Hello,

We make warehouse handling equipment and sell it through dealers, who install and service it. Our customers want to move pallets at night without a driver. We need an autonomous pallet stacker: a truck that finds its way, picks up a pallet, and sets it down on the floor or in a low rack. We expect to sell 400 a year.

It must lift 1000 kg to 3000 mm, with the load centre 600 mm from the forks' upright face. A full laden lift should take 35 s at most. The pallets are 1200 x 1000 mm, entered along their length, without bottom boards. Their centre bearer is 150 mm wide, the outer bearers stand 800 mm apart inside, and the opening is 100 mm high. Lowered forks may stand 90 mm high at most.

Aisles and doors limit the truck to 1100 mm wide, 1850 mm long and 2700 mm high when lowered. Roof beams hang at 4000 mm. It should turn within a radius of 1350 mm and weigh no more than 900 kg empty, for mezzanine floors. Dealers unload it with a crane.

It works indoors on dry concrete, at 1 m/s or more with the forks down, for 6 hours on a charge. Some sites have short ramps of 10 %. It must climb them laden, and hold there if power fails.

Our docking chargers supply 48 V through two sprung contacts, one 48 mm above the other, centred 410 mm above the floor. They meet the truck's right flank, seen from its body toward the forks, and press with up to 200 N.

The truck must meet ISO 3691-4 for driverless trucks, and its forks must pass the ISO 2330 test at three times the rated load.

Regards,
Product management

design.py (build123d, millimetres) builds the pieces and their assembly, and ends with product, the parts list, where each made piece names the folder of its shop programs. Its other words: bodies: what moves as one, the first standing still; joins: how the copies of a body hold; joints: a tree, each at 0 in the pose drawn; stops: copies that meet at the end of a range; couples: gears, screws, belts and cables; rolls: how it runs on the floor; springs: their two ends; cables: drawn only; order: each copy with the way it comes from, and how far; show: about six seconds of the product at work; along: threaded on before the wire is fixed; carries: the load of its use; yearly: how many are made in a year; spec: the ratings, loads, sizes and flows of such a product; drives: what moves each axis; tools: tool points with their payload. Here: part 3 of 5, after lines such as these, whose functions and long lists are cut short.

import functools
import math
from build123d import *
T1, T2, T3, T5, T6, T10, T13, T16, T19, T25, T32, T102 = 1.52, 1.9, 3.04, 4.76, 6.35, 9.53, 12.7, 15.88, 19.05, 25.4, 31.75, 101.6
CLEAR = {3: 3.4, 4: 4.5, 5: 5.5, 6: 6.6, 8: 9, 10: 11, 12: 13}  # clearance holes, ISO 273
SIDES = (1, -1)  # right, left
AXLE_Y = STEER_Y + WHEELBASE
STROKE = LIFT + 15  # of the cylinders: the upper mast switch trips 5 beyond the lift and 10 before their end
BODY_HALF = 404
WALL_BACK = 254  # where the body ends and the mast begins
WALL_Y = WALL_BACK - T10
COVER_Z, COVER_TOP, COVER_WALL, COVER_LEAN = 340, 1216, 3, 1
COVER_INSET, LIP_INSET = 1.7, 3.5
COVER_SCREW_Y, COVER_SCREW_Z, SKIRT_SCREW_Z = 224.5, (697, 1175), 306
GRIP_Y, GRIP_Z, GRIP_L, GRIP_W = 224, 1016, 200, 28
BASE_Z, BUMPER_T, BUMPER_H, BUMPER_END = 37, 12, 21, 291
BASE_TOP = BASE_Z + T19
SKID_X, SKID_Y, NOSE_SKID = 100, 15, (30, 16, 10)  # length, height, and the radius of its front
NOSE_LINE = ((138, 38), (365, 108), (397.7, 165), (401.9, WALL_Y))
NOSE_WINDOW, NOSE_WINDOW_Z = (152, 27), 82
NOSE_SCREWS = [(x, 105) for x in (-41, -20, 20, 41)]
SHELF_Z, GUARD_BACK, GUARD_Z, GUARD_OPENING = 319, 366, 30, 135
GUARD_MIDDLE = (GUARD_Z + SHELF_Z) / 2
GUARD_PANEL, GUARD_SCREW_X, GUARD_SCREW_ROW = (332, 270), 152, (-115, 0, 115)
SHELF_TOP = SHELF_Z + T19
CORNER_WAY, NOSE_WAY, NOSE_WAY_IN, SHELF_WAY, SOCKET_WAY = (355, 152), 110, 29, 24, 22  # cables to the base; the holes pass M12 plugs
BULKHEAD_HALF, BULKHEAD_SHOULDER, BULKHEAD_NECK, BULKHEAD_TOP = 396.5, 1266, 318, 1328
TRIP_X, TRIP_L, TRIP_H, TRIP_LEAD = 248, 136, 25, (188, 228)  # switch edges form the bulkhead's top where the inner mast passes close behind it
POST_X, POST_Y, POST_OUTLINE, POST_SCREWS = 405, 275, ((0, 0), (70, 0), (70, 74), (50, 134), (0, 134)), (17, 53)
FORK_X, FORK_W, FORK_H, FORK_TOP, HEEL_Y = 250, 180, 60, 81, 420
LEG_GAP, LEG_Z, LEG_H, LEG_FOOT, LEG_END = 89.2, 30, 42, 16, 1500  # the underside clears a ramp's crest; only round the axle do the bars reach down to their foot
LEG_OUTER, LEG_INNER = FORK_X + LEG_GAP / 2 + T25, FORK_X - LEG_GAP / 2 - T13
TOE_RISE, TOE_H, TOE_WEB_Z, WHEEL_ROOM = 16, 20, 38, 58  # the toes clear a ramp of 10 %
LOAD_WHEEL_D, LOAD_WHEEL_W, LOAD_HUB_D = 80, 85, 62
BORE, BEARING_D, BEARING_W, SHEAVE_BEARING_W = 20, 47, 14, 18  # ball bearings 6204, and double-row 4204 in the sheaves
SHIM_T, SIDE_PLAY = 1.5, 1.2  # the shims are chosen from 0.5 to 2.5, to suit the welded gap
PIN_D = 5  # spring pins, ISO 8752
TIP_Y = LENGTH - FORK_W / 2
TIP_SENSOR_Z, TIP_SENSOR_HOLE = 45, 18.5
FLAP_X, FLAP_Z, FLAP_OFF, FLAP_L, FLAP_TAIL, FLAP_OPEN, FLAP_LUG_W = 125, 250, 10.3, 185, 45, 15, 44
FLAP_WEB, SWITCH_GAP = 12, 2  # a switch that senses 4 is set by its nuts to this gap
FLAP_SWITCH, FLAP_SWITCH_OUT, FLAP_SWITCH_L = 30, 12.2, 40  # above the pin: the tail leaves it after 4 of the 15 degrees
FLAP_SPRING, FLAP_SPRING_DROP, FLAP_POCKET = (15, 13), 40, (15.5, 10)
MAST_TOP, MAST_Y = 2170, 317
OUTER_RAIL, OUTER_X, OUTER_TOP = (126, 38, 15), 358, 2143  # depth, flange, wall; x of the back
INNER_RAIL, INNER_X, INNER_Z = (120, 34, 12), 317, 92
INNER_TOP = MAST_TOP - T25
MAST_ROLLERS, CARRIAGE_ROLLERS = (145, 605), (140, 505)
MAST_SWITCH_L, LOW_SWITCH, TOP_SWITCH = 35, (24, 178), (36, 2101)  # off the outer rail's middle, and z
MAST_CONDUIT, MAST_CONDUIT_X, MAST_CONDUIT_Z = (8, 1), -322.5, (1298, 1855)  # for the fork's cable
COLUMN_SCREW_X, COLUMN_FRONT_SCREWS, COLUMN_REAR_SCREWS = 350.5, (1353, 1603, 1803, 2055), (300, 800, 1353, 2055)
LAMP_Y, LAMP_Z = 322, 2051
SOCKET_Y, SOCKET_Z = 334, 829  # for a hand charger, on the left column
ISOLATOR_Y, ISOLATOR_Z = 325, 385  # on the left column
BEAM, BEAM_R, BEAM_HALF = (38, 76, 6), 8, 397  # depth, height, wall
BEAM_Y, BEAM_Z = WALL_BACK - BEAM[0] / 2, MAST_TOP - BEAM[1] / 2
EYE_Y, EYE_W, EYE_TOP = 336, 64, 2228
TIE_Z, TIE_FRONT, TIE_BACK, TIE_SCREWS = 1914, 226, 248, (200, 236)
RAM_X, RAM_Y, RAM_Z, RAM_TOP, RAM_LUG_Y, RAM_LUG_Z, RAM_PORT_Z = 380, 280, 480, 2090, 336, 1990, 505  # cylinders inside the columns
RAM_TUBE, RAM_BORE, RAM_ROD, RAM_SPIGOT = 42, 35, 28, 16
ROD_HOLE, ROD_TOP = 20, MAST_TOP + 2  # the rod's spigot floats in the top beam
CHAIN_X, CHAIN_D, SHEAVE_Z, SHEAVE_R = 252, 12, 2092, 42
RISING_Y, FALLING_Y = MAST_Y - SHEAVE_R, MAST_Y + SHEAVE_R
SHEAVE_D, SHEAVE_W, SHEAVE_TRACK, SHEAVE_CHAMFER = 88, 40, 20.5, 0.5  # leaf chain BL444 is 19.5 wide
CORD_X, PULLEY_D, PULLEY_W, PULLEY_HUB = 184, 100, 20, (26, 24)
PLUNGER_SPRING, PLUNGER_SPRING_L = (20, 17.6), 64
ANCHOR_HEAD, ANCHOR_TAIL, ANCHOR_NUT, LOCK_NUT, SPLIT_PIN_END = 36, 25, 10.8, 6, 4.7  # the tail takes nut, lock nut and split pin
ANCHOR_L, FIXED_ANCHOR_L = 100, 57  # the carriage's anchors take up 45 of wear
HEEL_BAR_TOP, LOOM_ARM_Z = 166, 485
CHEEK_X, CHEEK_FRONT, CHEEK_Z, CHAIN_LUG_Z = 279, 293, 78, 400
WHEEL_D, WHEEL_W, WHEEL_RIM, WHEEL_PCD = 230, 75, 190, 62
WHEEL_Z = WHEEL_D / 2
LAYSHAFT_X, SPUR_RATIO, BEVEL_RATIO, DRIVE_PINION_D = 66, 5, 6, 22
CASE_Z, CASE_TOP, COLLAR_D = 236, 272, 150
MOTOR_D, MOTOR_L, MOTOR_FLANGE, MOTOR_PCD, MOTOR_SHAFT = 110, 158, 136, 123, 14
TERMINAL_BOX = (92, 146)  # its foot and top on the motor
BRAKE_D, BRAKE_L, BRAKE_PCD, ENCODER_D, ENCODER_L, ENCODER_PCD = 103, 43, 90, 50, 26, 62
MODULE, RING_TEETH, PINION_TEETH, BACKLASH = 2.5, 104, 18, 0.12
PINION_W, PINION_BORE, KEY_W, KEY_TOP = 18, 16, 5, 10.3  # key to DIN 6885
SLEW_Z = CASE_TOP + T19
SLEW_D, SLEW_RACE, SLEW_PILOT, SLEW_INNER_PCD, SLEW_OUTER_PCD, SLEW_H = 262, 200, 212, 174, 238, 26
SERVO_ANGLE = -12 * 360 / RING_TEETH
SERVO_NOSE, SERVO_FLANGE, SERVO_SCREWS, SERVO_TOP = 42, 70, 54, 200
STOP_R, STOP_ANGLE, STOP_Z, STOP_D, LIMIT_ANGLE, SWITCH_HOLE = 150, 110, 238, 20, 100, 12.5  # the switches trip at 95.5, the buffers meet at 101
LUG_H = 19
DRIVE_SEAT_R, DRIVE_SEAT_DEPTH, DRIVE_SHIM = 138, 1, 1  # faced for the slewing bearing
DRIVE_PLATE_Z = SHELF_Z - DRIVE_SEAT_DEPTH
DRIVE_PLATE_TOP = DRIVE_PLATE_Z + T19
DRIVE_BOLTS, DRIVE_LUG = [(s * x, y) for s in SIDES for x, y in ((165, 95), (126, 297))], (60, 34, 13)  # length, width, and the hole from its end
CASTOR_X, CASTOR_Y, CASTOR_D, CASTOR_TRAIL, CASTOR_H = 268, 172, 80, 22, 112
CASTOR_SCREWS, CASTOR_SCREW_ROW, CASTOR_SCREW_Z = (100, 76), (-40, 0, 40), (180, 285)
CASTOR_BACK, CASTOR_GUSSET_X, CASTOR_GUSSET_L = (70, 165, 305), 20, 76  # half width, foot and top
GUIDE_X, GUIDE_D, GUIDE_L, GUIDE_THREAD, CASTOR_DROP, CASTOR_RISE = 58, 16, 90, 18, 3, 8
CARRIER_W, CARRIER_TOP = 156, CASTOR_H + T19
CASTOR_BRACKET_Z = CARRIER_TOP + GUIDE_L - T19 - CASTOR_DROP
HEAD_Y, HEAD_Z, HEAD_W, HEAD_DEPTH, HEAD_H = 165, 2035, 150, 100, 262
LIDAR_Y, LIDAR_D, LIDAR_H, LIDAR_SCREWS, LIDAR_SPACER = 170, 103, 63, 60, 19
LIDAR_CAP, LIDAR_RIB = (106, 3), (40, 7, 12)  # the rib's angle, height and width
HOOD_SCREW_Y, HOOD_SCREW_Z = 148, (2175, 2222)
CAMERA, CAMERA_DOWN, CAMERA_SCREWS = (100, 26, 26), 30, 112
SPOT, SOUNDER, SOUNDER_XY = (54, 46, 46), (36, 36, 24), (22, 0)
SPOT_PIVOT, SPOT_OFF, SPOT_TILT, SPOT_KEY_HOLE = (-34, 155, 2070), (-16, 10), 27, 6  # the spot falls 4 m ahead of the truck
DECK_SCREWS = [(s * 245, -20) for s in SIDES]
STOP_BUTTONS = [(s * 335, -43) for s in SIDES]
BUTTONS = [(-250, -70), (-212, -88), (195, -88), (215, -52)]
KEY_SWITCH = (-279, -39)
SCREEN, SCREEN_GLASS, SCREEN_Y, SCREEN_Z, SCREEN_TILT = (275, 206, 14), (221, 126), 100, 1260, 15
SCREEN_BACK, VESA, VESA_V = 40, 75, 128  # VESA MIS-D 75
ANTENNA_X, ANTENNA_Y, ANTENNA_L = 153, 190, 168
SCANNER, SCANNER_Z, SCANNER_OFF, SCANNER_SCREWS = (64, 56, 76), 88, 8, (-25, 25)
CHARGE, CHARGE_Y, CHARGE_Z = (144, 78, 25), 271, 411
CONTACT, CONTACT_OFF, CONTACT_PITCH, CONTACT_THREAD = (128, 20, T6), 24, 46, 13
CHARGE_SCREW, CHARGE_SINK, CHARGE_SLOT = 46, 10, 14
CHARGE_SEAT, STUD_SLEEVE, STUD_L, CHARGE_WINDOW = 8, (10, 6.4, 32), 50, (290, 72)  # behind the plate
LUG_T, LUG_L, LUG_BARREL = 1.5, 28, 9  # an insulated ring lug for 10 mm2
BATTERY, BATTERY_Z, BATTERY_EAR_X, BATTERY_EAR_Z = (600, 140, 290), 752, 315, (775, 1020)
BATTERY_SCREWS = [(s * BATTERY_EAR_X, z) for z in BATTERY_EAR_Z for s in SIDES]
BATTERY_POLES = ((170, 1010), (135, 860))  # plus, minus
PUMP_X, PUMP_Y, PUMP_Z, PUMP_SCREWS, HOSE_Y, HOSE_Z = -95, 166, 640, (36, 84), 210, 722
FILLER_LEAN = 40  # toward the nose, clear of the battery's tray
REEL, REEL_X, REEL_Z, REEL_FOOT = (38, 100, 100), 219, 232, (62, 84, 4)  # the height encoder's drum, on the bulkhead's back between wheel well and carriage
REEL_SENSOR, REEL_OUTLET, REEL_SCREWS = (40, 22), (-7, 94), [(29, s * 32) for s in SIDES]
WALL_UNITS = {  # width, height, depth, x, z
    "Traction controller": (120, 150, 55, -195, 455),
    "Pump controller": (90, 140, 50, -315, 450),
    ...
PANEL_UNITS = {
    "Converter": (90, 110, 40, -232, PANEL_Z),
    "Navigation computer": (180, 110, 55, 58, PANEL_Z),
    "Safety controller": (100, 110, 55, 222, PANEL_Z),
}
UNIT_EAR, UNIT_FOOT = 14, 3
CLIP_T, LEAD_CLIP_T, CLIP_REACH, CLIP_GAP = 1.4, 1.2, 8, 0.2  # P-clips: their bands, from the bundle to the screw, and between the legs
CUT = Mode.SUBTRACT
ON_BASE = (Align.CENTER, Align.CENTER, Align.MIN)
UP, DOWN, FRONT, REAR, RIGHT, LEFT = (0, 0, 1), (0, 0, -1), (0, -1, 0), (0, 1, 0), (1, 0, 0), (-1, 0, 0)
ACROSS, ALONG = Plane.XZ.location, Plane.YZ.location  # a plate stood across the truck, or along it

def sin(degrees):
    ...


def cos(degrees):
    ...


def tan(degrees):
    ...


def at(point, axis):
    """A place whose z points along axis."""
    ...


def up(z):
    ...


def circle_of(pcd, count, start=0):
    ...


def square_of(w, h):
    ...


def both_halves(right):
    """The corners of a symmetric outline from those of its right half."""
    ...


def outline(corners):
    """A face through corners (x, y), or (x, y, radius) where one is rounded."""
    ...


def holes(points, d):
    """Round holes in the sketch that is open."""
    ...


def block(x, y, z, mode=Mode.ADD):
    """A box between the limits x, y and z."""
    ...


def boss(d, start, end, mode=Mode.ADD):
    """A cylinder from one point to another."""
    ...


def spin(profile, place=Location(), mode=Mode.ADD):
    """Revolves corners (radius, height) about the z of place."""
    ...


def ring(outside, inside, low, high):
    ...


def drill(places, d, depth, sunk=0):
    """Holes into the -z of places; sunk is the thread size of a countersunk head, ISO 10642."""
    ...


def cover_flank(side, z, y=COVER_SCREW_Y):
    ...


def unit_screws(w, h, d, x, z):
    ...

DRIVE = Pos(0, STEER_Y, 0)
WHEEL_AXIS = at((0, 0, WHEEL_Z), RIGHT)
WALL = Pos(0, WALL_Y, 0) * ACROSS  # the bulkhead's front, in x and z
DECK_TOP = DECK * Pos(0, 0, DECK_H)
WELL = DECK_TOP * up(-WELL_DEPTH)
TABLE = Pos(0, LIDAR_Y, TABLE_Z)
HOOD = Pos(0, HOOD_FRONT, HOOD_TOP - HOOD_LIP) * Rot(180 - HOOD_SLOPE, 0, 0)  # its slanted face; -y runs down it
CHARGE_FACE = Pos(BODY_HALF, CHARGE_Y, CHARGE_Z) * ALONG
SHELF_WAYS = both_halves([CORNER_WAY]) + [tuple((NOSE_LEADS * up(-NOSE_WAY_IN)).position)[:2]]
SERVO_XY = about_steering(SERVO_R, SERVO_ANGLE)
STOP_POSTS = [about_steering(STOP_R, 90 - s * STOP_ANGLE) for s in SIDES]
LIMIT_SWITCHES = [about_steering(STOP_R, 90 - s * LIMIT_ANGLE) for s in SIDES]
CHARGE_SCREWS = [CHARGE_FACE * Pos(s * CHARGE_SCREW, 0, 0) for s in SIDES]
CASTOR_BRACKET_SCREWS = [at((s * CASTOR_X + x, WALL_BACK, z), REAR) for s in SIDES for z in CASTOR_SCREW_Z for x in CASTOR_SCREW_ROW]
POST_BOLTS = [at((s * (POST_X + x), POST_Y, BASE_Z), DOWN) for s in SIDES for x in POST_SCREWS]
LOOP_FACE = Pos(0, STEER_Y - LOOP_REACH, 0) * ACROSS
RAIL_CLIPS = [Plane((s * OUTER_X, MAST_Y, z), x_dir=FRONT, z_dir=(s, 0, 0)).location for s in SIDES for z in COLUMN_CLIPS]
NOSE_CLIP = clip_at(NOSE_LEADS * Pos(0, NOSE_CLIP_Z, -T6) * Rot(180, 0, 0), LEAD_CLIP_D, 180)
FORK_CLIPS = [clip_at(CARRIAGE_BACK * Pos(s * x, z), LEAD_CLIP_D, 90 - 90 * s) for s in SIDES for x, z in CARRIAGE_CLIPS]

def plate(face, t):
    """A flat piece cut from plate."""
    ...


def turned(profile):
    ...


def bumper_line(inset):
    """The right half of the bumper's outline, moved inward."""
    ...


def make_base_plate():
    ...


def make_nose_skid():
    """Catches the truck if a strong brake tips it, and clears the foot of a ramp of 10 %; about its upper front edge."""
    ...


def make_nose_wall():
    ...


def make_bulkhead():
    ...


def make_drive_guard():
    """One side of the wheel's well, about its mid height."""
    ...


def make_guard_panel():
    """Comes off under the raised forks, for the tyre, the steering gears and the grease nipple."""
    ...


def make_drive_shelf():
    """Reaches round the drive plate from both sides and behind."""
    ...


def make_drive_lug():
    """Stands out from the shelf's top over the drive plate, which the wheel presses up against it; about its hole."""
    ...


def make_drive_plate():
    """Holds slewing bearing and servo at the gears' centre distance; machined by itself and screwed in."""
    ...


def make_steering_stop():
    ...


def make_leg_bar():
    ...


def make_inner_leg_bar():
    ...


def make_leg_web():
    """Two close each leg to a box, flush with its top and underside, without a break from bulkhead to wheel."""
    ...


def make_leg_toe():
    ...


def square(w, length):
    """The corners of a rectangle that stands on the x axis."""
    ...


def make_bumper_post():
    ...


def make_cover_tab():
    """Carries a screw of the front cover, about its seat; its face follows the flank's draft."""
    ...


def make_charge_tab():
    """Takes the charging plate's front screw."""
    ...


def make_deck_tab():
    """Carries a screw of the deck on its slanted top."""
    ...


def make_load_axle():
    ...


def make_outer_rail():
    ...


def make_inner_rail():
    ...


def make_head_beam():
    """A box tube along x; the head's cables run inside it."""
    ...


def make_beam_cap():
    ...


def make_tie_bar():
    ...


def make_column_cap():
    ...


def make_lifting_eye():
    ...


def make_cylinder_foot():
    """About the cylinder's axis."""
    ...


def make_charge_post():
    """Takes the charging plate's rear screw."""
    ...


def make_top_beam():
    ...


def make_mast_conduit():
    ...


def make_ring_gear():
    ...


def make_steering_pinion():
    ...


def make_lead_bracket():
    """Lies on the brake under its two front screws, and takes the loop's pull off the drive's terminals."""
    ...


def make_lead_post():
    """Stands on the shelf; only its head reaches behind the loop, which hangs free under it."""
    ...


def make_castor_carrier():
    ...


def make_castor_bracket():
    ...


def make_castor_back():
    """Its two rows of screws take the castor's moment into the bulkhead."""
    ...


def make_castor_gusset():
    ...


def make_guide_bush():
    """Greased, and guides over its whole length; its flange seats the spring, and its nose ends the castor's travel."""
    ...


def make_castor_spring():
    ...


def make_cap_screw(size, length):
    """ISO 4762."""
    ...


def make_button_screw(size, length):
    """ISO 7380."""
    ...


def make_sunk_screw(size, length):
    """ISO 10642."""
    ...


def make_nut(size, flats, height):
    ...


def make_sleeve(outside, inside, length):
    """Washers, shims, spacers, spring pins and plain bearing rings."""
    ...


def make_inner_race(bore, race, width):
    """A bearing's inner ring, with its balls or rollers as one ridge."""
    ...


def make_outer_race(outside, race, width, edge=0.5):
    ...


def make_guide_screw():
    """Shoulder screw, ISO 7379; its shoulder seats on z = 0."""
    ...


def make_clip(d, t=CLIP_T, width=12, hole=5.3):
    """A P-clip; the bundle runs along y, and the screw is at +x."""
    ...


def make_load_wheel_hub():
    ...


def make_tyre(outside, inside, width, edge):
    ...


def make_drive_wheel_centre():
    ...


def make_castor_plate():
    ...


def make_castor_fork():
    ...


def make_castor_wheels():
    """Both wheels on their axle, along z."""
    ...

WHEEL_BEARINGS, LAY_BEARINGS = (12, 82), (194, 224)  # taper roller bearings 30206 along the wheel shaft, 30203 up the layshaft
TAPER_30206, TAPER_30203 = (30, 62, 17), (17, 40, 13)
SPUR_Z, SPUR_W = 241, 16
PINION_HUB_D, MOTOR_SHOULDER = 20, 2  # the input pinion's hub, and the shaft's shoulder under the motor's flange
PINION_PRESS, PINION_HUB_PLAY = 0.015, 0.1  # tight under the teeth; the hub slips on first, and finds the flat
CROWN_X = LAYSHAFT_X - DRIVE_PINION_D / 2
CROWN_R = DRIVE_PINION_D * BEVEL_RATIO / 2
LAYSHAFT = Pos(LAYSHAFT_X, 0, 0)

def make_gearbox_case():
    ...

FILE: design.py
def make_gearbox_cover():
    return turned([(0, 102), (27, 102), (27, 99), (31, 99), (31, 100), (42, 100), (42, 106), (0, 108)])


def make_wheel_shaft():
    """With its hub flange and crown wheel; teeth are drawn as their pitch cone."""
    with BuildPart() as shaft:
        spin([(0, -24), (19.95, -24), (19.95, -14), (41, -14), (41, 0), (15, 0), (15, 29), (19, 29), (19, 46), (CROWN_R, 46), (CROWN_R, CROWN_X - 0.3), (CROWN_R - 18, CROWN_X + 2.7), (CROWN_R - 22, CROWN_X - 2), (19, CROWN_X - 2), (19, 82), (15, 82), (15, 101), (0, 101)])
        drill([Pos(x, y, 0) for x, y in circle_of(WHEEL_PCD, 5)], 10, 14)
    return shaft.part


def make_layshaft():
    """With the bevel pinion below and the spur wheel above."""
    r, tip = DRIVE_PINION_D / 2, WHEEL_Z + CROWN_R
    return turned([(0, tip - 18), (r - 3, tip - 18), (r, tip), (r, LAY_BEARINGS[0]), (8.5, LAY_BEARINGS[0]), (8.5, SPUR_Z), (SPUR_RATIO * r - 0.3, SPUR_Z), (SPUR_RATIO * r - 0.3, SPUR_Z + SPUR_W), (0, SPUR_Z + SPUR_W)])


def flatted(low, high, mode, d=MOTOR_SHAFT):
    """The motor's shaft end, with a flat that carries the torque."""
    with BuildSketch() as face:
        Circle(d / 2)
        with Locations((d / 2, 0)):
            Rectangle(3, d, mode=CUT)
    extrude(Pos(0, 0, low) * face.sketch, high - low, mode=mode)


def make_input_pinion():
    """Comes loose with the gearbox, and is pressed on to the motor's shaft until its hub meets the shoulder."""
    top = CASE_TOP - MOTOR_SHOULDER
    with BuildPart() as pinion:
        boss(DRIVE_PINION_D, (0, 0, SPUR_Z), (0, 0, SPUR_Z + SPUR_W))
        boss(PINION_HUB_D, (0, 0, SPUR_Z + SPUR_W), (0, 0, top))
        flatted(SPUR_Z, SPUR_Z + SPUR_W, CUT, MOTOR_SHAFT - PINION_PRESS)
        flatted(SPUR_Z + SPUR_W, top, CUT, MOTOR_SHAFT + PINION_HUB_PLAY)
        chamfer(pinion.faces().sort_by(Axis.Z)[-1].inner_wires()[0].edges(), 0.5)
    return pinion.part


def make_taper_cone(size):
    bore, outside, width = size
    return turned([(bore / 2, 0), (0.36 * outside, 0), (0.43 * outside, width), (bore / 2, width)])


def make_taper_cup(size):
    bore, outside, width = size
    return turned([(0.36 * outside + 0.08, 0), (outside / 2, 0), (outside / 2, width), (0.43 * outside + 0.08, width)])


def make_slewing_inner_ring():
    with BuildPart() as inner:
        add(make_inner_race(COLLAR_D, SLEW_RACE, SLEW_H))
        drill([Pos(x, y, SLEW_H) for x, y in circle_of(SLEW_INNER_PCD, 8, 22.5)], CLEAR[8], SLEW_H)
    return inner.part

def make_slewing_outer_ring():
    top = SHELF_Z - SLEW_Z
    with BuildPart() as outer:
        add(make_outer_race(SLEW_D, SLEW_RACE, SLEW_H, 1))
        spin(ring(SLEW_D - 2, SLEW_RACE + 1, SLEW_H, top))
        spin([(SLEW_RACE / 2 + 0.5, top), (SLEW_PILOT / 2 - 0.03, top), (SLEW_PILOT / 2 - 0.03, top + 4), (SLEW_PILOT / 2 - 1, top + 5), (SLEW_RACE / 2 + 0.5, top + 5)])
        boss(2 * SLEW_D, (0, 0, 0), (0, 0, 2), CUT)
        drill([Pos(x, y, top) for x, y in circle_of(SLEW_OUTER_PCD, 8, 22.5)], 8, top)
        boss(7, (0, SLEW_D / 2 - 2, SLEW_H / 2), (0, SLEW_D / 2 + 12, SLEW_H / 2))  # grease nipple
    return outer.part


# Traction motor, about its flange

def make_motor_housing():
    with BuildPart() as housing:
        spin([(12, 0), (MOTOR_FLANGE / 2, 0), (MOTOR_FLANGE / 2, 10), (MOTOR_D / 2, 10), (MOTOR_D / 2, MOTOR_L), (12, MOTOR_L), (12, MOTOR_L - 3), (20, MOTOR_L - 3), (20, MOTOR_L - 16), (50, MOTOR_L - 16), (50, 16), (20, 16), (20, 3), (12, 3)])
        block((-25, 25), (-82, -51), TERMINAL_BOX)
        drill([Pos(x, y, 10) for x, y in circle_of(MOTOR_PCD, 4, 45)], CLEAR[6], 10)
        drill([Pos(x, y, MOTOR_L) for x, y in circle_of(BRAKE_PCD, 3, 90)], 5, 12)
    return housing.part


def make_motor_stator():
    return turned([(30, 34), (33, 34), (33, 22), (46, 22), (46, 34), (50, 34), (50, 124), (46, 124), (46, 136), (33, 136), (33, 124), (30, 124)])


def make_motor_rotor():
    with BuildPart() as rotor:
        spin([(0, -MOTOR_SHOULDER), (8.5, -MOTOR_SHOULDER), (8.5, 15), (11, 15), (11, 34), (29.4, 34), (29.4, 124), (11, 124), (11, MOTOR_L - 15), (8.5, MOTOR_L - 15), (8.5, MOTOR_L), (0, MOTOR_L)])
        flatted(SPUR_Z - CASE_TOP, -MOTOR_SHOULDER, Mode.ADD)
        flatted(MOTOR_L, MOTOR_L + BRAKE_L + 18, Mode.ADD)
        chamfer(rotor.faces().sort_by(Axis.Z)[0].edges(), 0.5)
    return rotor.part


def make_brake_body():
    with BuildPart() as brake:
        spin([(39, 0), (BRAKE_D / 2, 0), (BRAKE_D / 2, BRAKE_L), (10, BRAKE_L), (10, 22), (17, 22), (17, 7.3), (39, 7.3)])
        with BuildSketch(Plane(up(BRAKE_L - 12) * Rot(0, 0, -65))):  # the hand release's lever
            with Locations((68, 0)):
                SlotOverall(40, 12)
        extrude(amount=6)
        with Locations(Rot(0, 0, -140) * Pos(BRAKE_D / 2, 0, BRAKE_L / 2)):  # the armature's switch
            Box(14, 20, 16)
        drill([Pos(x, y, BRAKE_L) for x, y in circle_of(BRAKE_PCD, 3, 90)], 5.3, BRAKE_L)
        drill([Pos(x, y, BRAKE_L) for x, y in circle_of(ENCODER_PCD, 2)], 3, 8)
    return brake.part


def make_brake_disc():
    with BuildPart() as disc:
        spin([(0, 0.1), (38, 0.1), (38, 7.2), (15, 7.2), (15, 20), (0, 20)])
        flatted(0, 20, CUT)
    return disc.part


def make_encoder_body():
    with BuildPart() as encoder:
        with BuildSketch():
            SlotOverall(ENCODER_PCD + 10, 14)
            holes(circle_of(ENCODER_PCD, 2), CLEAR[3])
        extrude(amount=2)
        Cylinder(ENCODER_D / 2, ENCODER_L, align=ON_BASE)
        spin([(0, 0), (10.05, 0), (10.05, 8), (20, 8), (20, 12), (10.05, 12), (10.05, 20), (0, 20)], mode=CUT)
    return encoder.part


def make_encoder_disc():
    with BuildPart() as disc:
        spin([(0, 1), (10, 1), (10, 8.1), (19, 8.1), (19, 11.9), (10, 11.9), (10, 18), (0, 18)])
        flatted(0, 18, CUT)
    return disc.part


def make_servo_case():
    """Gearhead, motor and encoder, about the flange's underside."""
    with BuildPart() as servo:
        with BuildSketch():
            RectangleRounded(SERVO_FLANGE, SERVO_FLANGE, 6)
            holes(square_of(SERVO_SCREWS, SERVO_SCREWS), CLEAR[6])
        extrude(amount=8)
        spin([(0, -42), (SERVO_NOSE / 2 - 1, -42), (SERVO_NOSE / 2 - 1, -T19), (SERVO_NOSE / 2 - 0.02, 1 - T19), (SERVO_NOSE / 2 - 0.02, 1), (30, 1), (30, 76), (0, 76)])
        with BuildSketch(Plane.XY.offset(76)):
            RegularPolygon(30, 8, major_radius=False, rotation=22.5)
        extrude(amount=96)
        boss(54, (0, 0, 172), (0, 0, SERVO_TOP))
        for z in (150, 184):  # power and encoder sockets
            boss(16, (20, 0, z), (42, 0, z))
        spin([(0, -42), (10.03, -42), (10.03, -20), (15, -20), (15, 20), (0, 20)], mode=CUT)
    return servo.part


def make_servo_shaft():
    """About the pinion's underside, with its key."""
    top = DRIVE_PLATE_TOP - CASE_TOP
    with BuildPart() as shaft:
        spin([(0, 0.5), (PINION_BORE / 2 - 0.01, 0.5), (PINION_BORE / 2 - 0.01, PINION_W), (10, PINION_W), (10, top - 19.95), (14.95, top - 19.95), (14.95, top + 19.95), (0, top + 19.95)])
        block((0, KEY_TOP - 0.3), (0.01 - KEY_W / 2, KEY_W / 2 - 0.01), (2, PINION_W - 2))
        boss(5, (0, 0, 0), (0, 0, 14), CUT)
    return shaft.part


# Hydraulics

def make_cylinder_barrel():
    """About its foot; the burst valve's port looks to -y, and the lug is screwed to the rail."""
    length, lug = RAM_TOP - RAM_Z, RAM_LUG_Z - RAM_Z
    with BuildPart() as barrel:
        spin([(0, -20), (RAM_SPIGOT / 2 - 1, -20), (RAM_SPIGOT / 2 - 0.15, -19), (RAM_SPIGOT / 2 - 0.15, 0), (RAM_TUBE / 2, 0), (RAM_TUBE / 2, length), (0, length)])
        boss(20, (0, 0, RAM_PORT_Z - RAM_Z), (0, WALL_BACK + 1 - RAM_Y, RAM_PORT_Z - RAM_Z))
        block((OUTER_X - RAM_X, OUTER_X - RAM_X + 8), (0, RAM_LUG_Y - RAM_Y + 14), (lug - 14, lug + 14))
        with BuildSketch(Plane.YZ.offset(OUTER_X - RAM_X)):  # the slot lets the barrel find its place under the rod
            with Locations((RAM_LUG_Y - RAM_Y, lug)):
                SlotOverall(15, CLEAR[8])
        extrude(amount=8, mode=CUT)
        spin([(0, 40), (RAM_BORE / 2, 40), (RAM_BORE / 2, 80 + STROKE), (RAM_ROD / 2 + 0.04, 80 + STROKE), (RAM_ROD / 2 + 0.04, length), (0, length)], mode=CUT)
    return barrel.part


def make_left_cylinder_barrel():
    return mirror(make_cylinder_barrel(), Plane.YZ)


def make_cylinder_rod():
    """The top beam stands on its shoulder."""
    shoulder, top = INNER_TOP - RAM_Z, ROD_TOP - RAM_Z
    return turned([(0, 40), (RAM_BORE / 2 - 0.04, 40), (RAM_BORE / 2 - 0.04, 80), (RAM_ROD / 2, 80), (RAM_ROD / 2, shoulder), (RAM_SPIGOT / 2, shoulder), (RAM_SPIGOT / 2, top - 1), (RAM_SPIGOT / 2 - 1, top), (4, top), (4, top - 18), (0, top - 18)])


def make_pump_manifold():
    """With its lowering valve, pressure sensor and the knob for lowering by hand in front, and a tee for both hoses on top."""
    back = WALL_Y - PUMP_Y
    with BuildPart() as manifold:
        block((-30, 30), (-60, back), (-58, 58))
        boss(36, (0, -60, 20), (0, -96, 20))
        boss(22, (0, -60, -30), (0, -80, -30))
        boss(16, (18, -60, -9), (18, -84, -9))
        y, z = HOSE_Y - PUMP_Y, HOSE_Z - PUMP_Z
        boss(20, (0, y, 58), (0, y, z + 10))
        boss(17, (-24, y, z), (24, y, z))
        drill([at((x, back, z), REAR) for x, z in square_of(*PUMP_SCREWS)], 8, 20)
    return manifold.part


def make_pump_motor():
    with BuildPart() as motor:
        spin([(0, 0), (50, 0), (50, 10), (57, 12), (57, 160), (50, 172), (0, 172)])
        for x in (-22, 22):  # terminal studs
            boss(12, (x, 0, 172), (x, 0, 184))
    return motor.part


def make_oil_tank():
    """Five litres; the gear pump lies inside it."""
    with BuildPart() as tank:
        spin([(0, 0), (56, 0), (56, 16), (70, 24), (70, 372), (60, 384), (0, 384)])
        spin([(53, 0), (53, 18), (67, 26), (67, 371), (59, 381), (0, 381), (0, 0)], mode=CUT)
        boss(30, *[(-r * sin(FILLER_LEAN), r * cos(FILLER_LEAN), 300) for r in (68, 88)])  # filler and breather
    return tank.part


def make_gear_pump():
    with BuildPart() as pump:
        block((-26, 26), (-34, 34), (0, 72))
        boss(16, (0, -20, 72), (0, -40, 170))
        boss(40, (0, -40, 170), (0, -40, 210))  # strainer
    return pump.part


def make_chain_anchor(length):
    """A clevis for the leaf chain on a threaded stud with a split pin's hole; its fingers are drawn as one slot."""
    with BuildPart() as anchor:
        boss(12, (0, 0, -length), (0, 0, 0))
        drill([at((6, 0, SPLIT_PIN_END - length), RIGHT)], 3.2, 12)
        block((-11, 11), (-8, 8), (0, ANCHOR_HEAD))
        block((-6.2, 6.2), (-8, 8), (ANCHOR_HEAD - 18, ANCHOR_HEAD), CUT)
        boss(5, (-12, 0, ANCHOR_HEAD - 8), (12, 0, ANCHOR_HEAD - 8))
    return anchor.part


def make_cable_pulley():
    """Its rim runs closer to the top beam and the rib than the cable is thick, so that the cable can't leave it."""
    race, floor = PULLEY_HUB[0] / 2, SHEAVE_R - 2.5
    side = [(floor, 1.2), (floor + 1.8, 3), (PULLEY_D / 2, 6.5), (PULLEY_D / 2, PULLEY_W / 2), (race, PULLEY_W / 2), (race, 0.2 * PULLEY_HUB[1])]
    return turned([(r, -z) for r, z in side[::-1]] + side + [(race + 0.2 * PULLEY_HUB[1] + 0.1, 0)])


# Electrics

def make_unit(w, h, d, *place, fins=0):
    """A boxed unit on two ears, with its terminals on the front."""
    with BuildPart() as unit:
        with BuildSketch():
            RectangleRounded(w, h + 2 * UNIT_EAR, 4)
            holes(unit_screws(w, h, d, 0, 0), CLEAR[5])
        extrude(amount=UNIT_FOOT)
        with BuildSketch():
            RectangleRounded(w, h, 4)
        extrude(amount=d - 8)
        chamfer(unit.edges().group_by(Axis.Z)[-1], 1.5)
        for side in SIDES:
            block((-w / 2 + 5, w / 2 - 5), (side * (h / 2 - 5), side * (h / 2 - 23)), (d - 8, d))
        for k in range(fins):
            x = (k - (fins - 1) / 2) * (w - 16) / (fins - 1)
            block((x - 1, x + 1), (28 - h / 2, h / 2 - 28), (d - 8, d - 1))
    return unit.part


def make_battery():
    """About the middle of its lower back edge."""
    w, d, h = BATTERY
    with BuildPart() as battery:
        block((-w / 2, w / 2), (-d, 0), (0, h))
        fillet(battery.edges().filter_by(Axis.Z).group_by(Axis.Y)[0], 10)
        for z in BATTERY_EAR_Z:
            block((-BATTERY_EAR_X - 11, BATTERY_EAR_X + 11), (-4, 0), (z - BATTERY_Z - 15, z - BATTERY_Z + 15))
        drill([at((x, 0, z - BATTERY_Z), REAR) for x, z in BATTERY_SCREWS], CLEAR[8], 4)
        for y, z in BATTERY_POLES:
            boss(18, (-w / 2, y - WALL_Y, z - BATTERY_Z), (-w / 2 - 8, y - WALL_Y, z - BATTERY_Z))
        y, z = BATTERY_POLES[0]
        boss(14, (w / 2, y - WALL_Y, z - BATTERY_Z), (w / 2 + 8, y - WALL_Y, z - BATTERY_Z))  # the management board's socket
        for side in SIDES:  # hand holds
            block((side * 150, side * 250), (-d, 20 - d), (h - 60, h - 35), CUT)
    return battery.part


def make_height_encoder():
    """About its foot, under the drum's middle; the wire leaves upward."""
    (w, d, h), (reach, length, t), (sensor_d, sensor_l) = REEL, REEL_FOOT, REEL_SENSOR
    with BuildPart() as reel:
        block((-w / 2, w / 2), (t, t + d), (-h / 2, h / 2))
        fillet(reel.edges().filter_by(Axis.X), 3)
        block((-w / 2, reach - w / 2), (0, t), (-length / 2, length / 2))
        boss(sensor_d, (w / 2, t + d / 2, 0), (w / 2 + sensor_l, t + d / 2, 0))
        boss(12, (*REEL_OUTLET, h / 2), (*REEL_OUTLET, h / 2 + 8))
        drill([at((x, t, z), REAR) for x, z in REEL_SCREWS], CLEAR[5], t)
    return reel.part


def make_cable_gland():
    with BuildPart() as gland:
        spin([(2.6, -8), (6, -8), (6, 4), (7.5, 4), (7.5, 15), (5, 19), (2.6, 19)])
        add(make_nut(12, 16, 4))
    return gland.part


def make_grommet(hole, bore, t):
    """For a wall that lies between z = 0 and t."""
    r = hole / 2
    return turned([(bore / 2, -2.5), (r - 1, -2.5), (r + 0.8, 0), (r, 0), (r, t), (r + 3, t), (r + 2, t + 2), (bore / 2, t + 2)])


def make_proximity_switch(length):
    return turned([(0, 0), (6, 0), (6, length), (4, length + 4), (0, length + 4)])


def make_tip_sensor():
    return turned([(0, -38), (7, -38), (9, -34), (9, 0), (12, 0), (12, 12), (10, 14), (0, 14)])


def make_button_body(collar, height, bore):
    """For a panel hole to IEC 60947-5-1."""
    with BuildPart() as body:
        spin([(0, -14), (11, -14), (11, 0), (collar / 2, 0), (collar / 2, height - 1.5), (collar / 2 - 1.5, height), (bore / 2, height), (bore / 2, 1), (0, 1)])
    return body.part


def make_contact_block():
    with BuildPart() as contacts:
        block((-14, 14), (-14, 14), (-20, -14))
        block((-19, 19), (-10, 10), (-44, -20))
    return contacts.part


def make_stop_head():
    with BuildPart() as head:
        spin([(0, 1), (9, 1), (9, 15), (19, 15), (20, 28), (17, 32), (0, 33)])
    return head.part


def make_button_cap():
    return turned([(0, 1), (11, 1), (11, 17), (9, 19), (0, 19)])


def make_key():
    with BuildPart() as key:
        boss(22, (0, 0, 1), (0, 0, 15))
        extrude(ALONG * outline(both_halves([(4, 15), (11, 24, 3), (11, 44, 6)])), 1.2, both=True)
    return key.part


def make_isolator_body():
    with BuildPart() as body:
        add(make_button_body(46, 8, 22))
        spin(ring(26.1, 20, 1, 3.1), mode=CUT)
    return body.part


def make_isolator_handle():
    with BuildPart() as handle:
        spin([(0, 1), (13, 1), (13, 3), (11, 3), (11, 12), (0, 12)])
        with BuildSketch(Plane.XY.offset(12)):
            SlotOverall(44, 12)
        extrude(amount=12)
    return handle.part


def make_isolator_contacts():
    """Screwed on to the neck; with two studs under boots, toward the body."""
    with BuildPart() as contacts:
        spin([(0, -16), (14, -16), (14, -9), (11, -9), (11, -14), (0, -14)])
        block((-22, 22), (-20, 20), (-42, -16))
        for side in SIDES:
            boss(14, (side * 12, -20, -27), (side * 12, -34, -27))
    return contacts.part


def make_charge_socket():
    """Under its cap."""
    return turned([(0, -34), (10, -34), (10, -14), (11, -14), (11, 0), (17, 0), (17, 8), (15, 10), (0, 10)])


def make_cable_lug():
    """Its insulated barrel runs along -y."""
    r = LUG_BARREL / 2
    with BuildPart() as lug:
        with BuildSketch():
            Circle(6)
            Rectangle(8, 12, align=(Align.CENTER, Align.MAX))
            holes([(0, 0)], 6.4)
        extrude(amount=LUG_T)
        boss(LUG_BARREL, (0, -10, r), (0, -LUG_L, r))
    return lug.part


def make_signal_lamp():
    with BuildPart() as lamp:
        spin([(0, -16), (11, -16), (11, 0), (25, 0), (25, 12), (0, 12)])
    return lamp.part


def make_signal_dome():
    with BuildPart() as dome:
        Cylinder(24.5, 16, align=ON_BASE)
        fillet(dome.edges().group_by(Axis.Z)[-1], 14)
    return dome.part


def make_screen_case():
    w, h, bezel = SCREEN
    with BuildPart() as case:
        with BuildSketch():
            RectangleRounded(w, h, 4, align=(Align.CENTER, Align.MIN))
        extrude(amount=-bezel)
        chamfer(case.edges().group_by(Axis.Z)[-1], 1)
        with BuildSketch(Plane.XY.offset(-bezel)):
            with Locations((0, h / 2 + 8)):
                RectangleRounded(w - 16, h - 36, 6)
        extrude(amount=bezel - SCREEN_BACK)
        with Locations((0, h / 2 + 7, 0)):
            Box(SCREEN_GLASS[0] + 2.4, SCREEN_GLASS[1] + 2.4, 4, mode=CUT)
        drill([at((x, VESA_V + v, -SCREEN_BACK), DOWN) for x, v in square_of(VESA, VESA)], 4, 9)
    return case.part


def make_screen_glass():
    return plate(outline(square(*SCREEN_GLASS)), 1.5)


def make_antenna():
    return turned([(0, -12), (3, -12), (3, 0), (7, 0), (7, 22), (5.5, 26), (5.5, 50), (3.2, ANTENNA_L - 2), (2, ANTENNA_L), (0, ANTENNA_L)])


def make_lidar_base():
    angle, proud, width = LIDAR_RIB
    with BuildPart() as base:
        with Locations(Rot(0, 0, angle) * Pos(LIDAR_D / 2, 0)):
            Box(2 * proud, width, LIDAR_H - LIDAR_CAP[1], align=ON_BASE)
        Cylinder(LIDAR_D / 2, LIDAR_H, align=ON_BASE, mode=CUT)
        Cylinder(LIDAR_D / 2, 24, align=ON_BASE)
        drill([at((x, y, 0), DOWN) for x, y in square_of(LIDAR_SCREWS, LIDAR_SCREWS)], 4, 10)
    return base.part


def make_lidar_window():
    cap, t = LIDAR_CAP
    return turned([(0, 24), (LIDAR_D / 2, 24), (LIDAR_D / 2, LIDAR_H - t), (cap / 2, LIDAR_H - t), (cap / 2, LIDAR_H - 1), (cap / 2 - 1, LIDAR_H), (0, LIDAR_H)])


def make_depth_camera():
    w, h, d = CAMERA
    with BuildPart() as camera:
        with BuildSketch():
            RectangleRounded(CAMERA_SCREWS + 12, 14, 3)
            holes([(s * CAMERA_SCREWS / 2, 0) for s in SIDES], CLEAR[4])
        extrude(amount=2)
        with BuildSketch():
            SlotOverall(w, h)
        extrude(amount=d)
        drill([Pos(x, 0, d) for x in (-32, -8, 12, 34)], 11, 1.5)  # lenses
    return camera.part


def make_nose_camera():
    """Looks out of the nose's window; its flange lies behind the wall, on z = 0."""
    rise = NOSE_SCREWS[0][1] - NOSE_WINDOW_Z
    with BuildPart() as camera:
        with BuildSketch(Plane.XY.offset(-7)):
            SlotOverall(CAMERA[0], 22)
        extrude(amount=22)
        block((-48, 48), (0, rise + 7), (-6, 0))
        drill([Pos(x, rise) for x, z in NOSE_SCREWS], 4, 6)
        drill([Pos(x, 0, 15) for x in (-32, -8, 12, 34)], 11, 1.5)
    return camera.part


def make_spot_lamp():
    """About its pivot."""
    (w, d, h), (y, z) = SPOT, SPOT_OFF
    with BuildPart() as lamp:
        with Locations((0, y, z)):
            Box(w, d, h)
        fillet(lamp.edges().filter_by(Axis.Y).group_by(Axis.Z)[-1], 10)
        drill([at((0, y - d / 2, z), FRONT)], 34, 3)
        drill([at((s * w / 2, 0, 0), (s, 0, 0)) for s in SIDES], 5, 9)
    return lamp.part


def make_sounder():
    w, d, h = SOUNDER
    with BuildPart() as sounder:
        block((-w / 2, w / 2), (-d / 2, d / 2), (0, h))
        drill([at((0, -d / 2, h / 2), FRONT)], 16, 2)
        drill([at((0, s * 12, 0), DOWN) for s in SIDES], 4, 8)
    return sounder.part


def make_scanner_case():
    """Hangs head down; about the middle of its back, with y upright."""
    w, d, h = SCANNER
    with BuildPart() as case:
        extrude(ACROSS * outline(both_halves([(w / 2, 0), (w / 2, d, 16)])), h / 2, both=True)
        for x in (-14, 14):  # service sockets, capped
            boss(12, (x, h / 2, d / 2), (x, h / 2 + 10, d / 2))
        boss(12, (0, 0, 0), (0, 0, -SCANNER_OFF + 1))  # the system's socket, M12
        drill([at((s * w / 2, 0, d / 2), (s, 0, 0)) for s in SIDES], 6, 9)
    return case.part


def make_scanner_window():
    return turned([(0, 0), (26, 0), (23, 28), (0, 28)])


def make_bumper_strip():
    with BuildPart() as strip:
        extrude(outline(both_halves(bumper_line(0) + bumper_line(BUMPER_T)[::-1])), BUMPER_H)
        outer = [e for z in (0, -1) for e in strip.edges().group_by(Axis.Z)[z] if outline(both_halves(bumper_line(0))).wire().distance_to(tuple(e @ 0.5)[:2]) < 0.01 and (e @ 0.5).Y < BUMPER_END - 1]
        fillet(outer, 7)
    return strip.part


def make_trip_edge():
    """Switches within 3 and gives 12 more; its foot lies on z = 0."""
    with BuildPart() as edge:
        extrude(ALONG * outline(both_halves([(T10 / 2, 0), (T10 / 2, TRIP_H, 4)])), TRIP_L / 2, both=True)
    return edge.part


def make_grip():
    """A recessed pull; its flange lies on z = 0, and y is upright."""
    with BuildPart() as grip:
        with BuildSketch():
            RectangleRounded(GRIP_W + 8, GRIP_L + 30, 8)
        extrude(amount=1.5)
        with BuildSketch():
            RectangleRounded(GRIP_W - 2, GRIP_L + 4, 5)
        extrude(amount=-14)
        with BuildSketch(Plane.XY.offset(1.5)):
            RectangleRounded(GRIP_W - 5, GRIP_L + 1, 3.5)
        extrude(amount=-14, mode=CUT)
    return grip.part


# Places of the copies

def facing(side):
    """Turns a piece drawn for the right side round to the left."""
    return Rot(0, 0, 90 - 90 * side)


def flipped(side):
    """Turns a flat piece drawn for the right side over to the left."""
    return Rot(0, 90 - 90 * side, 0)


def upright(x, t):
    """A plate of thickness t along the truck, centred on x."""
    return Pos(x - t / 2, 0, 0) * ALONG


def shaft(point, way):
    """A place whose z points along +x or -x, and whose x points up."""
    return Plane(point, x_dir=UP, z_dir=(way, 0, 0)).location


OVER = Rot(180, 0, 0)
STUBS = [shaft((s * x, MAST_Y, z), s) for x, heights in ((INNER_X, MAST_ROLLERS), (CHEEK_X, CARRIAGE_ROLLERS)) for s in SIDES for z in heights]
LOAD_WHEELS = [shaft((s * FORK_X, AXLE_Y, LOAD_WHEEL_D / 2), -s) for s in SIDES]
SHEAVES = [shaft((s * CHAIN_X, MAST_Y, SHEAVE_Z), -s) for s in SIDES]
BEARINGS = [hub * turn * up(LOAD_WHEEL_W / 2 - BEARING_W) for hub in LOAD_WHEELS for turn in (Location(), OVER)]
SHEAVE_BEARINGS = [hub * turn * up(SHEAVE_W / 2 - SHEAVE_BEARING_W) for hub in SHEAVES for turn in (Location(), OVER)]
PULLEY = shaft((-CORD_X, MAST_Y, SHEAVE_Z), 1)
PLUNGER = Pos(-CORD_X, FALLING_Y, LOOM_ARM_Z - PLUNGER_SPRING_L)
CASTORS = [Pos(s * CASTOR_X, CASTOR_Y, 0) for s in SIDES]
GUIDES = [castor * Pos(k * GUIDE_X, 0, 0) for castor in CASTORS for k in SIDES]
RAMS = [Pos(s * RAM_X, RAM_Y, RAM_Z) for s in SIDES]
ANCHOR_SEATS = [Pos(s * CHAIN_X, y, z) for y, z in ((RISING_Y, TIE_Z), (FALLING_Y, CHAIN_LUG_Z)) for s in SIDES]  # the holders' undersides
FIXED_ANCHORS, ANCHORS = [p * up(T32) for p in ANCHOR_SEATS[:2]], [p * up(ANCHOR_L - ANCHOR_TAIL) for p in ANCHOR_SEATS[2:]]
MAST_SWITCHES = [at((OUTER_X, MAST_Y + off, z), RIGHT) for off, z in (LOW_SWITCH, TOP_SWITCH)]  # where their nuts bear
MAST_SWITCH_FACES = [seat * up(0.2 - OUTER_RAIL[2]) for seat in MAST_SWITCHES]  # one sees the lower roller until the forks are at 0.23 m, one the upper roller 10 before the end
TIPS = [Pos(s * FORK_X, TIP_Y, FORK_TOP - T6) for s in SIDES]
TIP_SENSORS = [at((s * FORK_X, TIP_Y, TIP_SENSOR_Z), REAR) for s in SIDES]
FLAPS = [Pos(s * FLAP_X, HEEL_Y + FLAP_OFF, FLAP_Z) for s in SIDES]
FLAP_SEATS = [at((s * FLAP_X, HEEL_Y, FLAP_Z + FLAP_SWITCH), REAR) for s in SIDES]
FLAP_SPRINGS = [at((s * FLAP_X, HEEL_Y - FLAP_POCKET[1], FLAP_Z - FLAP_SPRING_DROP), REAR) for s in SIDES]
FLAP_SPRING_L = FLAP_POCKET[1] + FLAP_OFF + FLAP_WEB / cos(FLAP_OPEN) + (FLAP_SPRING_DROP - FLAP_SPRING[0] / 2) * tan(FLAP_OPEN)
WHEEL_SHAFT = DRIVE * WHEEL_AXIS
TAPERS = [WHEEL_SHAFT * up(WHEEL_BEARINGS[0]), WHEEL_SHAFT * up(WHEEL_BEARINGS[1] + TAPER_30206[2]) * OVER]
LAY_TAPERS = [DRIVE * LAYSHAFT * up(LAY_BEARINGS[0] + TAPER_30203[2]) * OVER, DRIVE * LAYSHAFT * up(LAY_BEARINGS[1])]
MOTOR = DRIVE * up(CASE_TOP)
MOTOR_BEARINGS = [MOTOR * up(3), MOTOR * up(MOTOR_L - 15)]
BRAKE = MOTOR * up(MOTOR_L)
ENCODER = BRAKE * up(BRAKE_L)
SERVO = Pos(*SERVO_XY, DRIVE_PLATE_TOP)
PINION = Pos(*SERVO_XY, CASE_TOP) * Rot(0, 0, SERVO_ANGLE + 180 + 180 / PINION_TEETH)
LIMIT_Z, LIMIT_L = STOP_Z + LUG_H + SWITCH_GAP, 92
PUMP = Pos(PUMP_X, PUMP_Y, PUMP_Z)
LIDAR = TABLE * up(T3 + LIDAR_SPACER + T2)
LAMPS = [shaft((s * BODY_HALF, LAMP_Y, LAMP_Z), s) for s in SIDES]
ISOLATOR, CHARGE_SOCKET = (shaft((-BODY_HALF, y, z), -1) for y, z in ((ISOLATOR_Y, ISOLATOR_Z), (SOCKET_Y, SOCKET_Z)))
SPOT_LAMP = Pos(*SPOT_PIVOT) * Rot(SPOT_TILT, 0, 0)
STOPS = [DECK_TOP * Pos(*p) for p in STOP_BUTTONS]
CONTROLS = [WELL * Pos(*p) for p in BUTTONS + [KEY_SWITCH]]
LEGEND_T = 1
TRIP_EDGES = [Pos(s * TRIP_X, WALL_BACK - T10 / 2, BULKHEAD_TOP - TRIP_H) for s in SIDES]
CONTACTS = [CHARGE_FACE * Pos(0, s * CONTACT_OFF, CHARGE[2] + 1 - CONTACT[2]) for s in SIDES]
HEAD_CAMERA = HOOD * Pos(0, -CAMERA_DOWN, T1)
HOOD_SCREWS = [at((s * HEAD_W / 2, HOOD_SCREW_Y, z), (s, 0, 0)) for s in SIDES for z in HOOD_SCREW_Z]
BAND_GRIP = LIP_INSET + COVER_WALL
STUD_ENDS = [p * up(-STUD_SLEEVE[2]) for p in CONTACTS]
LUGS = [p * OVER * Rot(0, 0, -90) for p in STUD_ENDS]
LEAD_CLIPS = RAIL_CLIPS + [NOSE_CLIP] + FORK_CLIPS
NOSE_CAMERA = Pos(0, NOSE_LINE[0][1] + T6, NOSE_WINDOW_Z) * ACROSS
COLUMN_SCREWS = [at((s * COLUMN_SCREW_X, y, z), way) for s in SIDES for y, way, heights in ((WALL_BACK - T2, FRONT, COLUMN_FRONT_SCREWS), (WALL_BACK + OUTER_RAIL[0] + T2, REAR, COLUMN_REAR_SCREWS)) for z in heights]


def on_wall(name, face=WALL, fins=0):
    unit = {**WALL_UNITS, **PANEL_UNITS}[name]
    return face * Pos(*unit[3:]) * make_unit(*unit, fins=fins)


def copies(piece, places):
    return [place * piece for place in places]


def clipped(d, screws, *sizes):
    """P-clips under the places of their screws."""
    return copies(make_clip(d, *sizes), [p * Pos(-d / 2 - CLIP_REACH, 0, 0) for p in screws])


if __name__ == "__main__":
    assembly = Compound(children=[
        Pos(0, WALL_BACK, 0) * ACROSS * make_bulkhead(),  # Bulkhead-1
        up(BASE_Z) * make_base_plate(),  # Base plate-1
        *copies(make_nose_skid(), [Pos(0, SKID_Y, BASE_Z) * upright(s * SKID_X, T25) for s in SIDES]),  # Nose skid
        make_nose_wall(),  # Nose wall-1
        *copies(make_drive_guard(), [up(GUARD_MIDDLE) * flipped(s) for s in SIDES]),  # Drive guard
        Pos(0, GUARD_BACK + T3, GUARD_MIDDLE) * ACROSS * make_guard_panel(),  # Guard panel-1
        *copies(make_button_screw(6, 10), [at((s * GUARD_SCREW_X, GUARD_BACK + T3, GUARD_MIDDLE + z), REAR) for s in SIDES for z in GUARD_SCREW_ROW]),  # Guard panel screw
        up(SHELF_Z) * make_drive_shelf(),  # Drive shelf-1
        *copies(make_grommet(SHELF_WAY, 14, T19), [Pos(*p, SHELF_Z) for p in SHELF_WAYS]),  # Shelf grommet
        *copies(make_drive_lug(), [Pos(x, y, SHELF_TOP) * facing(math.copysign(1, x)) for x, y in DRIVE_BOLTS]),  # Drive lug

        LOOP_FACE * up(-T6) * make_lead_post(),  # Lead post-1
        up(DRIVE_PLATE_Z) * make_drive_plate(),  # Drive plate-1
        *copies(make_sleeve(20, 10.5, DRIVE_SHIM), [Pos(*p, DRIVE_PLATE_TOP) for p in DRIVE_BOLTS]),  # Drive shim
        *copies(make_cap_screw(10, 35), [Pos(*p, DRIVE_PLATE_Z) * OVER for p in DRIVE_BOLTS]),  # Drive plate screw
        *copies(make_steering_stop(), [Pos(*p, STOP_Z) for p in STOP_POSTS]),  # Steering stop
        *copies(make_sleeve(26, STOP_D - 0.8, 20), [Pos(*p, STOP_Z) for p in STOP_POSTS]),  # Stop buffer
        *copies(make_leg_bar(), [Pos(0, AXLE_Y, LOAD_WHEEL_D / 2) * upright(s * (LEG_OUTER - T25 / 2), T25) for s in SIDES]),  # Leg bar
        *copies(make_inner_leg_bar(), [Pos(0, AXLE_Y, LOAD_WHEEL_D / 2) * upright(s * (LEG_INNER + T13 / 2), T13) for s in SIDES]),  # Inner leg bar
        *copies(make_leg_web(), [Pos(s * FORK_X, WALL_BACK, z) for s in SIDES for z in (LEG_Z, LEG_Z + LEG_H - T16)]),  # Leg web
        *copies(make_leg_toe(), [Pos(s * FORK_X, AXLE_Y + WHEEL_ROOM, TOE_WEB_Z) for s in SIDES]),  # Leg toe
        *copies(make_bumper_post(), [Pos(s * POST_X, POST_Y, BASE_TOP) * facing(s) * ACROSS for s in SIDES]),  # Bumper post
        *copies(make_sunk_screw(10, 35), POST_BOLTS),  # Post screw
        *copies(make_cover_tab(), [Pos((cover_flank(s, z) * up(-COVER_WALL)).position) * flipped(s) for s in SIDES for z in COVER_SCREW_Z]),  # Cover tab
        CHARGE_SCREWS[1] * up(-CHARGE_SEAT - T6) * make_charge_tab(),  # Charge tab-1
        *copies(make_deck_tab(), [Pos(x, 0, 0) for x, v in DECK_SCREWS]),  # Deck tab
        *copies(make_outer_rail(), [Pos(s * OUTER_X, MAST_Y, LEG_Z) * Rot(0, 0, 90 * s) for s in SIDES]),  # Outer rail
        Pos(0, BEAM_Y, BEAM_Z) * make_head_beam(),  # Head beam-1
        *copies(make_beam_cap(), [Pos(0, BEAM_Y, BEAM_Z) * upright(s * (BEAM_HALF - T3 / 2), T3) for s in SIDES]),  # Beam cap
        up(TIE_Z) * make_tie_bar(),  # Tie bar-1
        *copies(make_column_cap(), [Pos(s * (OUTER_X + BODY_HALF - 3) / 2, EYE_Y - EYE_W / 2 - 2, OUTER_TOP - T25) for s in SIDES]),  # Column cap
        *copies(make_lifting_eye(), [Pos(0, EYE_Y, OUTER_TOP) * upright(s * RAM_X, T13) for s in SIDES]),  # Lifting eye
        *copies(make_cylinder_foot(), [ram * up(-T25) * facing(s) for ram, s in zip(RAMS, SIDES)]),  # Cylinder foot
        Pos(OUTER_X, CHARGE_Y + CHARGE_SCREW, CHARGE_Z) * Rot(0, 0, -90) * make_charge_post(),  # Charge post-1
        Pos(MAST_CONDUIT_X, WALL_BACK - MAST_CONDUIT[0] / 2, MAST_CONDUIT_Z[0]) * make_mast_conduit(),  # Mast conduit-1

        *copies(make_load_wheel_hub(), LOAD_WHEELS),  # Load wheel hub
        *copies(make_tyre(LOAD_WHEEL_D, LOAD_HUB_D, LOAD_WHEEL_W, 4), LOAD_WHEELS),  # Load wheel tyre
        *copies(make_load_axle(), [hub * up(FORK_X - LEG_OUTER) for hub in LOAD_WHEELS]),  # Load axle
        *copies(make_sleeve(28.6, BORE, BEARING_W), BEARINGS),  # Bearing inner ring
        *copies(make_sleeve(BEARING_D, 29.2, BEARING_W), BEARINGS),  # Bearing outer ring
        *copies(make_sleeve(25, BORE + 0.2, LOAD_WHEEL_W - 2 * BEARING_W), [hub * up(BEARING_W - LOAD_WHEEL_W / 2) for hub in LOAD_WHEELS]),  # Wheel spacer
        *copies(make_sleeve(28, BORE + 0.1, SHIM_T), [p * up(w) for places, w in ((BEARINGS, BEARING_W), (SHEAVE_BEARINGS, SHEAVE_BEARING_W)) for p in places]),  # Shim
        *copies(make_sleeve(PIN_D, 3, 50), [Pos(s * (LEG_OUTER - T25 / 2), AXLE_Y, LEG_Z + LEG_H - 50) for s in SIDES]),  # Axle pin

        *copies(make_castor_bracket(), [c * up(CASTOR_BRACKET_Z) for c in CASTORS]),  # Castor bracket
        *copies(make_castor_back(), [WALL * Pos(s * CASTOR_X, 0) for s in SIDES]),  # Castor back
        *copies(make_castor_gusset(), [Pos(s * CASTOR_X, WALL_Y - T13, CASTOR_BRACKET_Z + T19) * upright(k * CASTOR_GUSSET_X, T10) for s in SIDES for k in SIDES]),  # Castor gusset
        *copies(make_sunk_screw(10, 20), CASTOR_BRACKET_SCREWS),  # Castor bracket screw
        *copies(make_guide_bush(), [g * up(CASTOR_BRACKET_Z) for g in GUIDES]),  # Guide bush
        *copies(make_castor_spring(), [g * up(CARRIER_TOP) for g in GUIDES]),  # Castor spring
        *copies(make_guide_screw(), [g * up(CARRIER_TOP) for g in GUIDES]),  # Guide screw
        *copies(make_castor_carrier(), [c * up(CASTOR_H) for c in CASTORS]),  # Castor carrier
        *copies(make_castor_plate(), CASTORS),  # Castor plate
        *copies(make_castor_fork(), CASTORS),  # Castor fork
        *copies(make_castor_wheels(), [c * shaft((0, -CASTOR_TRAIL, CASTOR_D / 2), 1) for c in CASTORS]),  # Castor wheels
        *copies(make_cap_screw(8, 20), [c * at((x, y, CASTOR_H - 5), DOWN) for c in CASTORS for x, y in square_of(*CASTOR_SCREWS)]),  # Castor screw

        DRIVE * make_gearbox_case(),  # Gearbox case-1
        WHEEL_SHAFT * make_gearbox_cover(),  # Gearbox cover-1
        WHEEL_SHAFT * make_wheel_shaft(),  # Wheel shaft-1
        *copies(make_taper_cone(TAPER_30206), TAPERS),  # Wheel bearing cone
        *copies(make_taper_cup(TAPER_30206), TAPERS),  # Wheel bearing cup
        WHEEL_SHAFT * up(4) * make_sleeve(47, 30, 7),  # Wheel shaft seal-1
        DRIVE * LAYSHAFT * make_layshaft(),  # Layshaft-1
        *copies(make_taper_cone(TAPER_30203), LAY_TAPERS),  # Layshaft bearing cone
        *copies(make_taper_cup(TAPER_30203), LAY_TAPERS),  # Layshaft bearing cup
        DRIVE * make_input_pinion(),  # Input pinion-1
        WHEEL_SHAFT * make_drive_wheel_centre(),  # Drive wheel centre-1
        WHEEL_SHAFT * make_tyre(WHEEL_D, WHEEL_RIM, WHEEL_W, 8),  # Drive tyre-1
        *copies(make_cap_screw(10, 25), [WHEEL_SHAFT * Pos(x, y, -26) * OVER for x, y in circle_of(WHEEL_PCD, 5)]),  # Wheel screw
        MOTOR * make_motor_housing(),  # Traction motor housing-1
        MOTOR * make_motor_stator(),  # Traction stator-1
        MOTOR * make_motor_rotor(),  # Traction rotor-1
        *copies(make_inner_race(17, 26, 12), MOTOR_BEARINGS),  # Motor bearing inner ring
        *copies(make_outer_race(40, 26, 12), MOTOR_BEARINGS),  # Motor bearing outer ring
        *copies(make_cap_screw(6, 20), [MOTOR * Pos(x, y, 10) for x, y in circle_of(MOTOR_PCD, 4, 45)]),  # Motor screw
        BRAKE * make_brake_body(),  # Brake body-1
        BRAKE * make_brake_disc(),  # Brake disc-1
        ENCODER * Pos(0, BRAKE_PCD / 2) * make_cap_screw(5, 50),  # Brake screw-1
        ENCODER * make_lead_bracket(),  # Lead bracket-1
        *copies(make_cap_screw(5, 55), [ENCODER * Pos(x, y, T5) for x, y in circle_of(BRAKE_PCD, 3, 90)[1:]]),  # Lead bracket screw
        ENCODER * make_encoder_body(),  # Traction encoder-1
        ENCODER * make_encoder_disc(),  # Encoder disc-1
        *copies(make_cap_screw(3, 8), [ENCODER * Pos(x, y, 2) for x, y in circle_of(ENCODER_PCD, 2)]),  # Encoder screw
        MOTOR * make_ring_gear(),  # Ring gear-1
        DRIVE * up(SLEW_Z) * make_slewing_inner_ring(),  # Slewing inner ring-1
        DRIVE * up(SLEW_Z) * make_slewing_outer_ring(),  # Slewing outer ring-1
        *copies(make_cap_screw(8, 55), [DRIVE * Pos(x, y, SLEW_Z + SLEW_H) for x, y in circle_of(SLEW_INNER_PCD, 8, 22.5)]),  # Ring gear screw
        *copies(make_cap_screw(8, 35), [DRIVE * Pos(x, y, DRIVE_PLATE_TOP) for x, y in circle_of(SLEW_OUTER_PCD, 8, 22.5)]),  # Slewing screw
        SERVO * make_servo_case(),  # Steering servo-1
        PINION * make_servo_shaft(),  # Servo shaft-1
        *copies(make_cap_screw(6, 20), [SERVO * Pos(x, y, 8) for x, y in square_of(SERVO_SCREWS, SERVO_SCREWS)]),  # Servo screw
        PINION * make_steering_pinion(),  # Steering pinion-1
        PINION * up(-1.5) * make_sleeve(20, 5.3, 1.5),  # Pinion washer-1
        PINION * up(-1.5) * OVER * make_cap_screw(5, 12),  # Pinion screw-1
        *copies(make_proximity_switch(LIMIT_L), [Pos(*p, LIMIT_Z) for p in LIMIT_SWITCHES]),  # Steering limit switch
        *copies(make_proximity_switch(MAST_SWITCH_L), MAST_SWITCH_FACES),  # Mast switch
        *copies(make_nut(12, 17, 4), [Pos(*p, z) for z in (DRIVE_PLATE_TOP, DRIVE_PLATE_Z - 4) for p in LIMIT_SWITCHES] + [seat * up(z) for z in (-T19 - 4, 0) for seat in FLAP_SEATS] + MAST_SWITCHES),  # Switch nut

        *copies(make_inner_rail(), [Pos(s * INNER_X, MAST_Y, INNER_Z) * Rot(0, 0, 90 * s) for s in SIDES]),  # Inner rail
        up(INNER_TOP) * make_top_beam(),  # Top beam-1
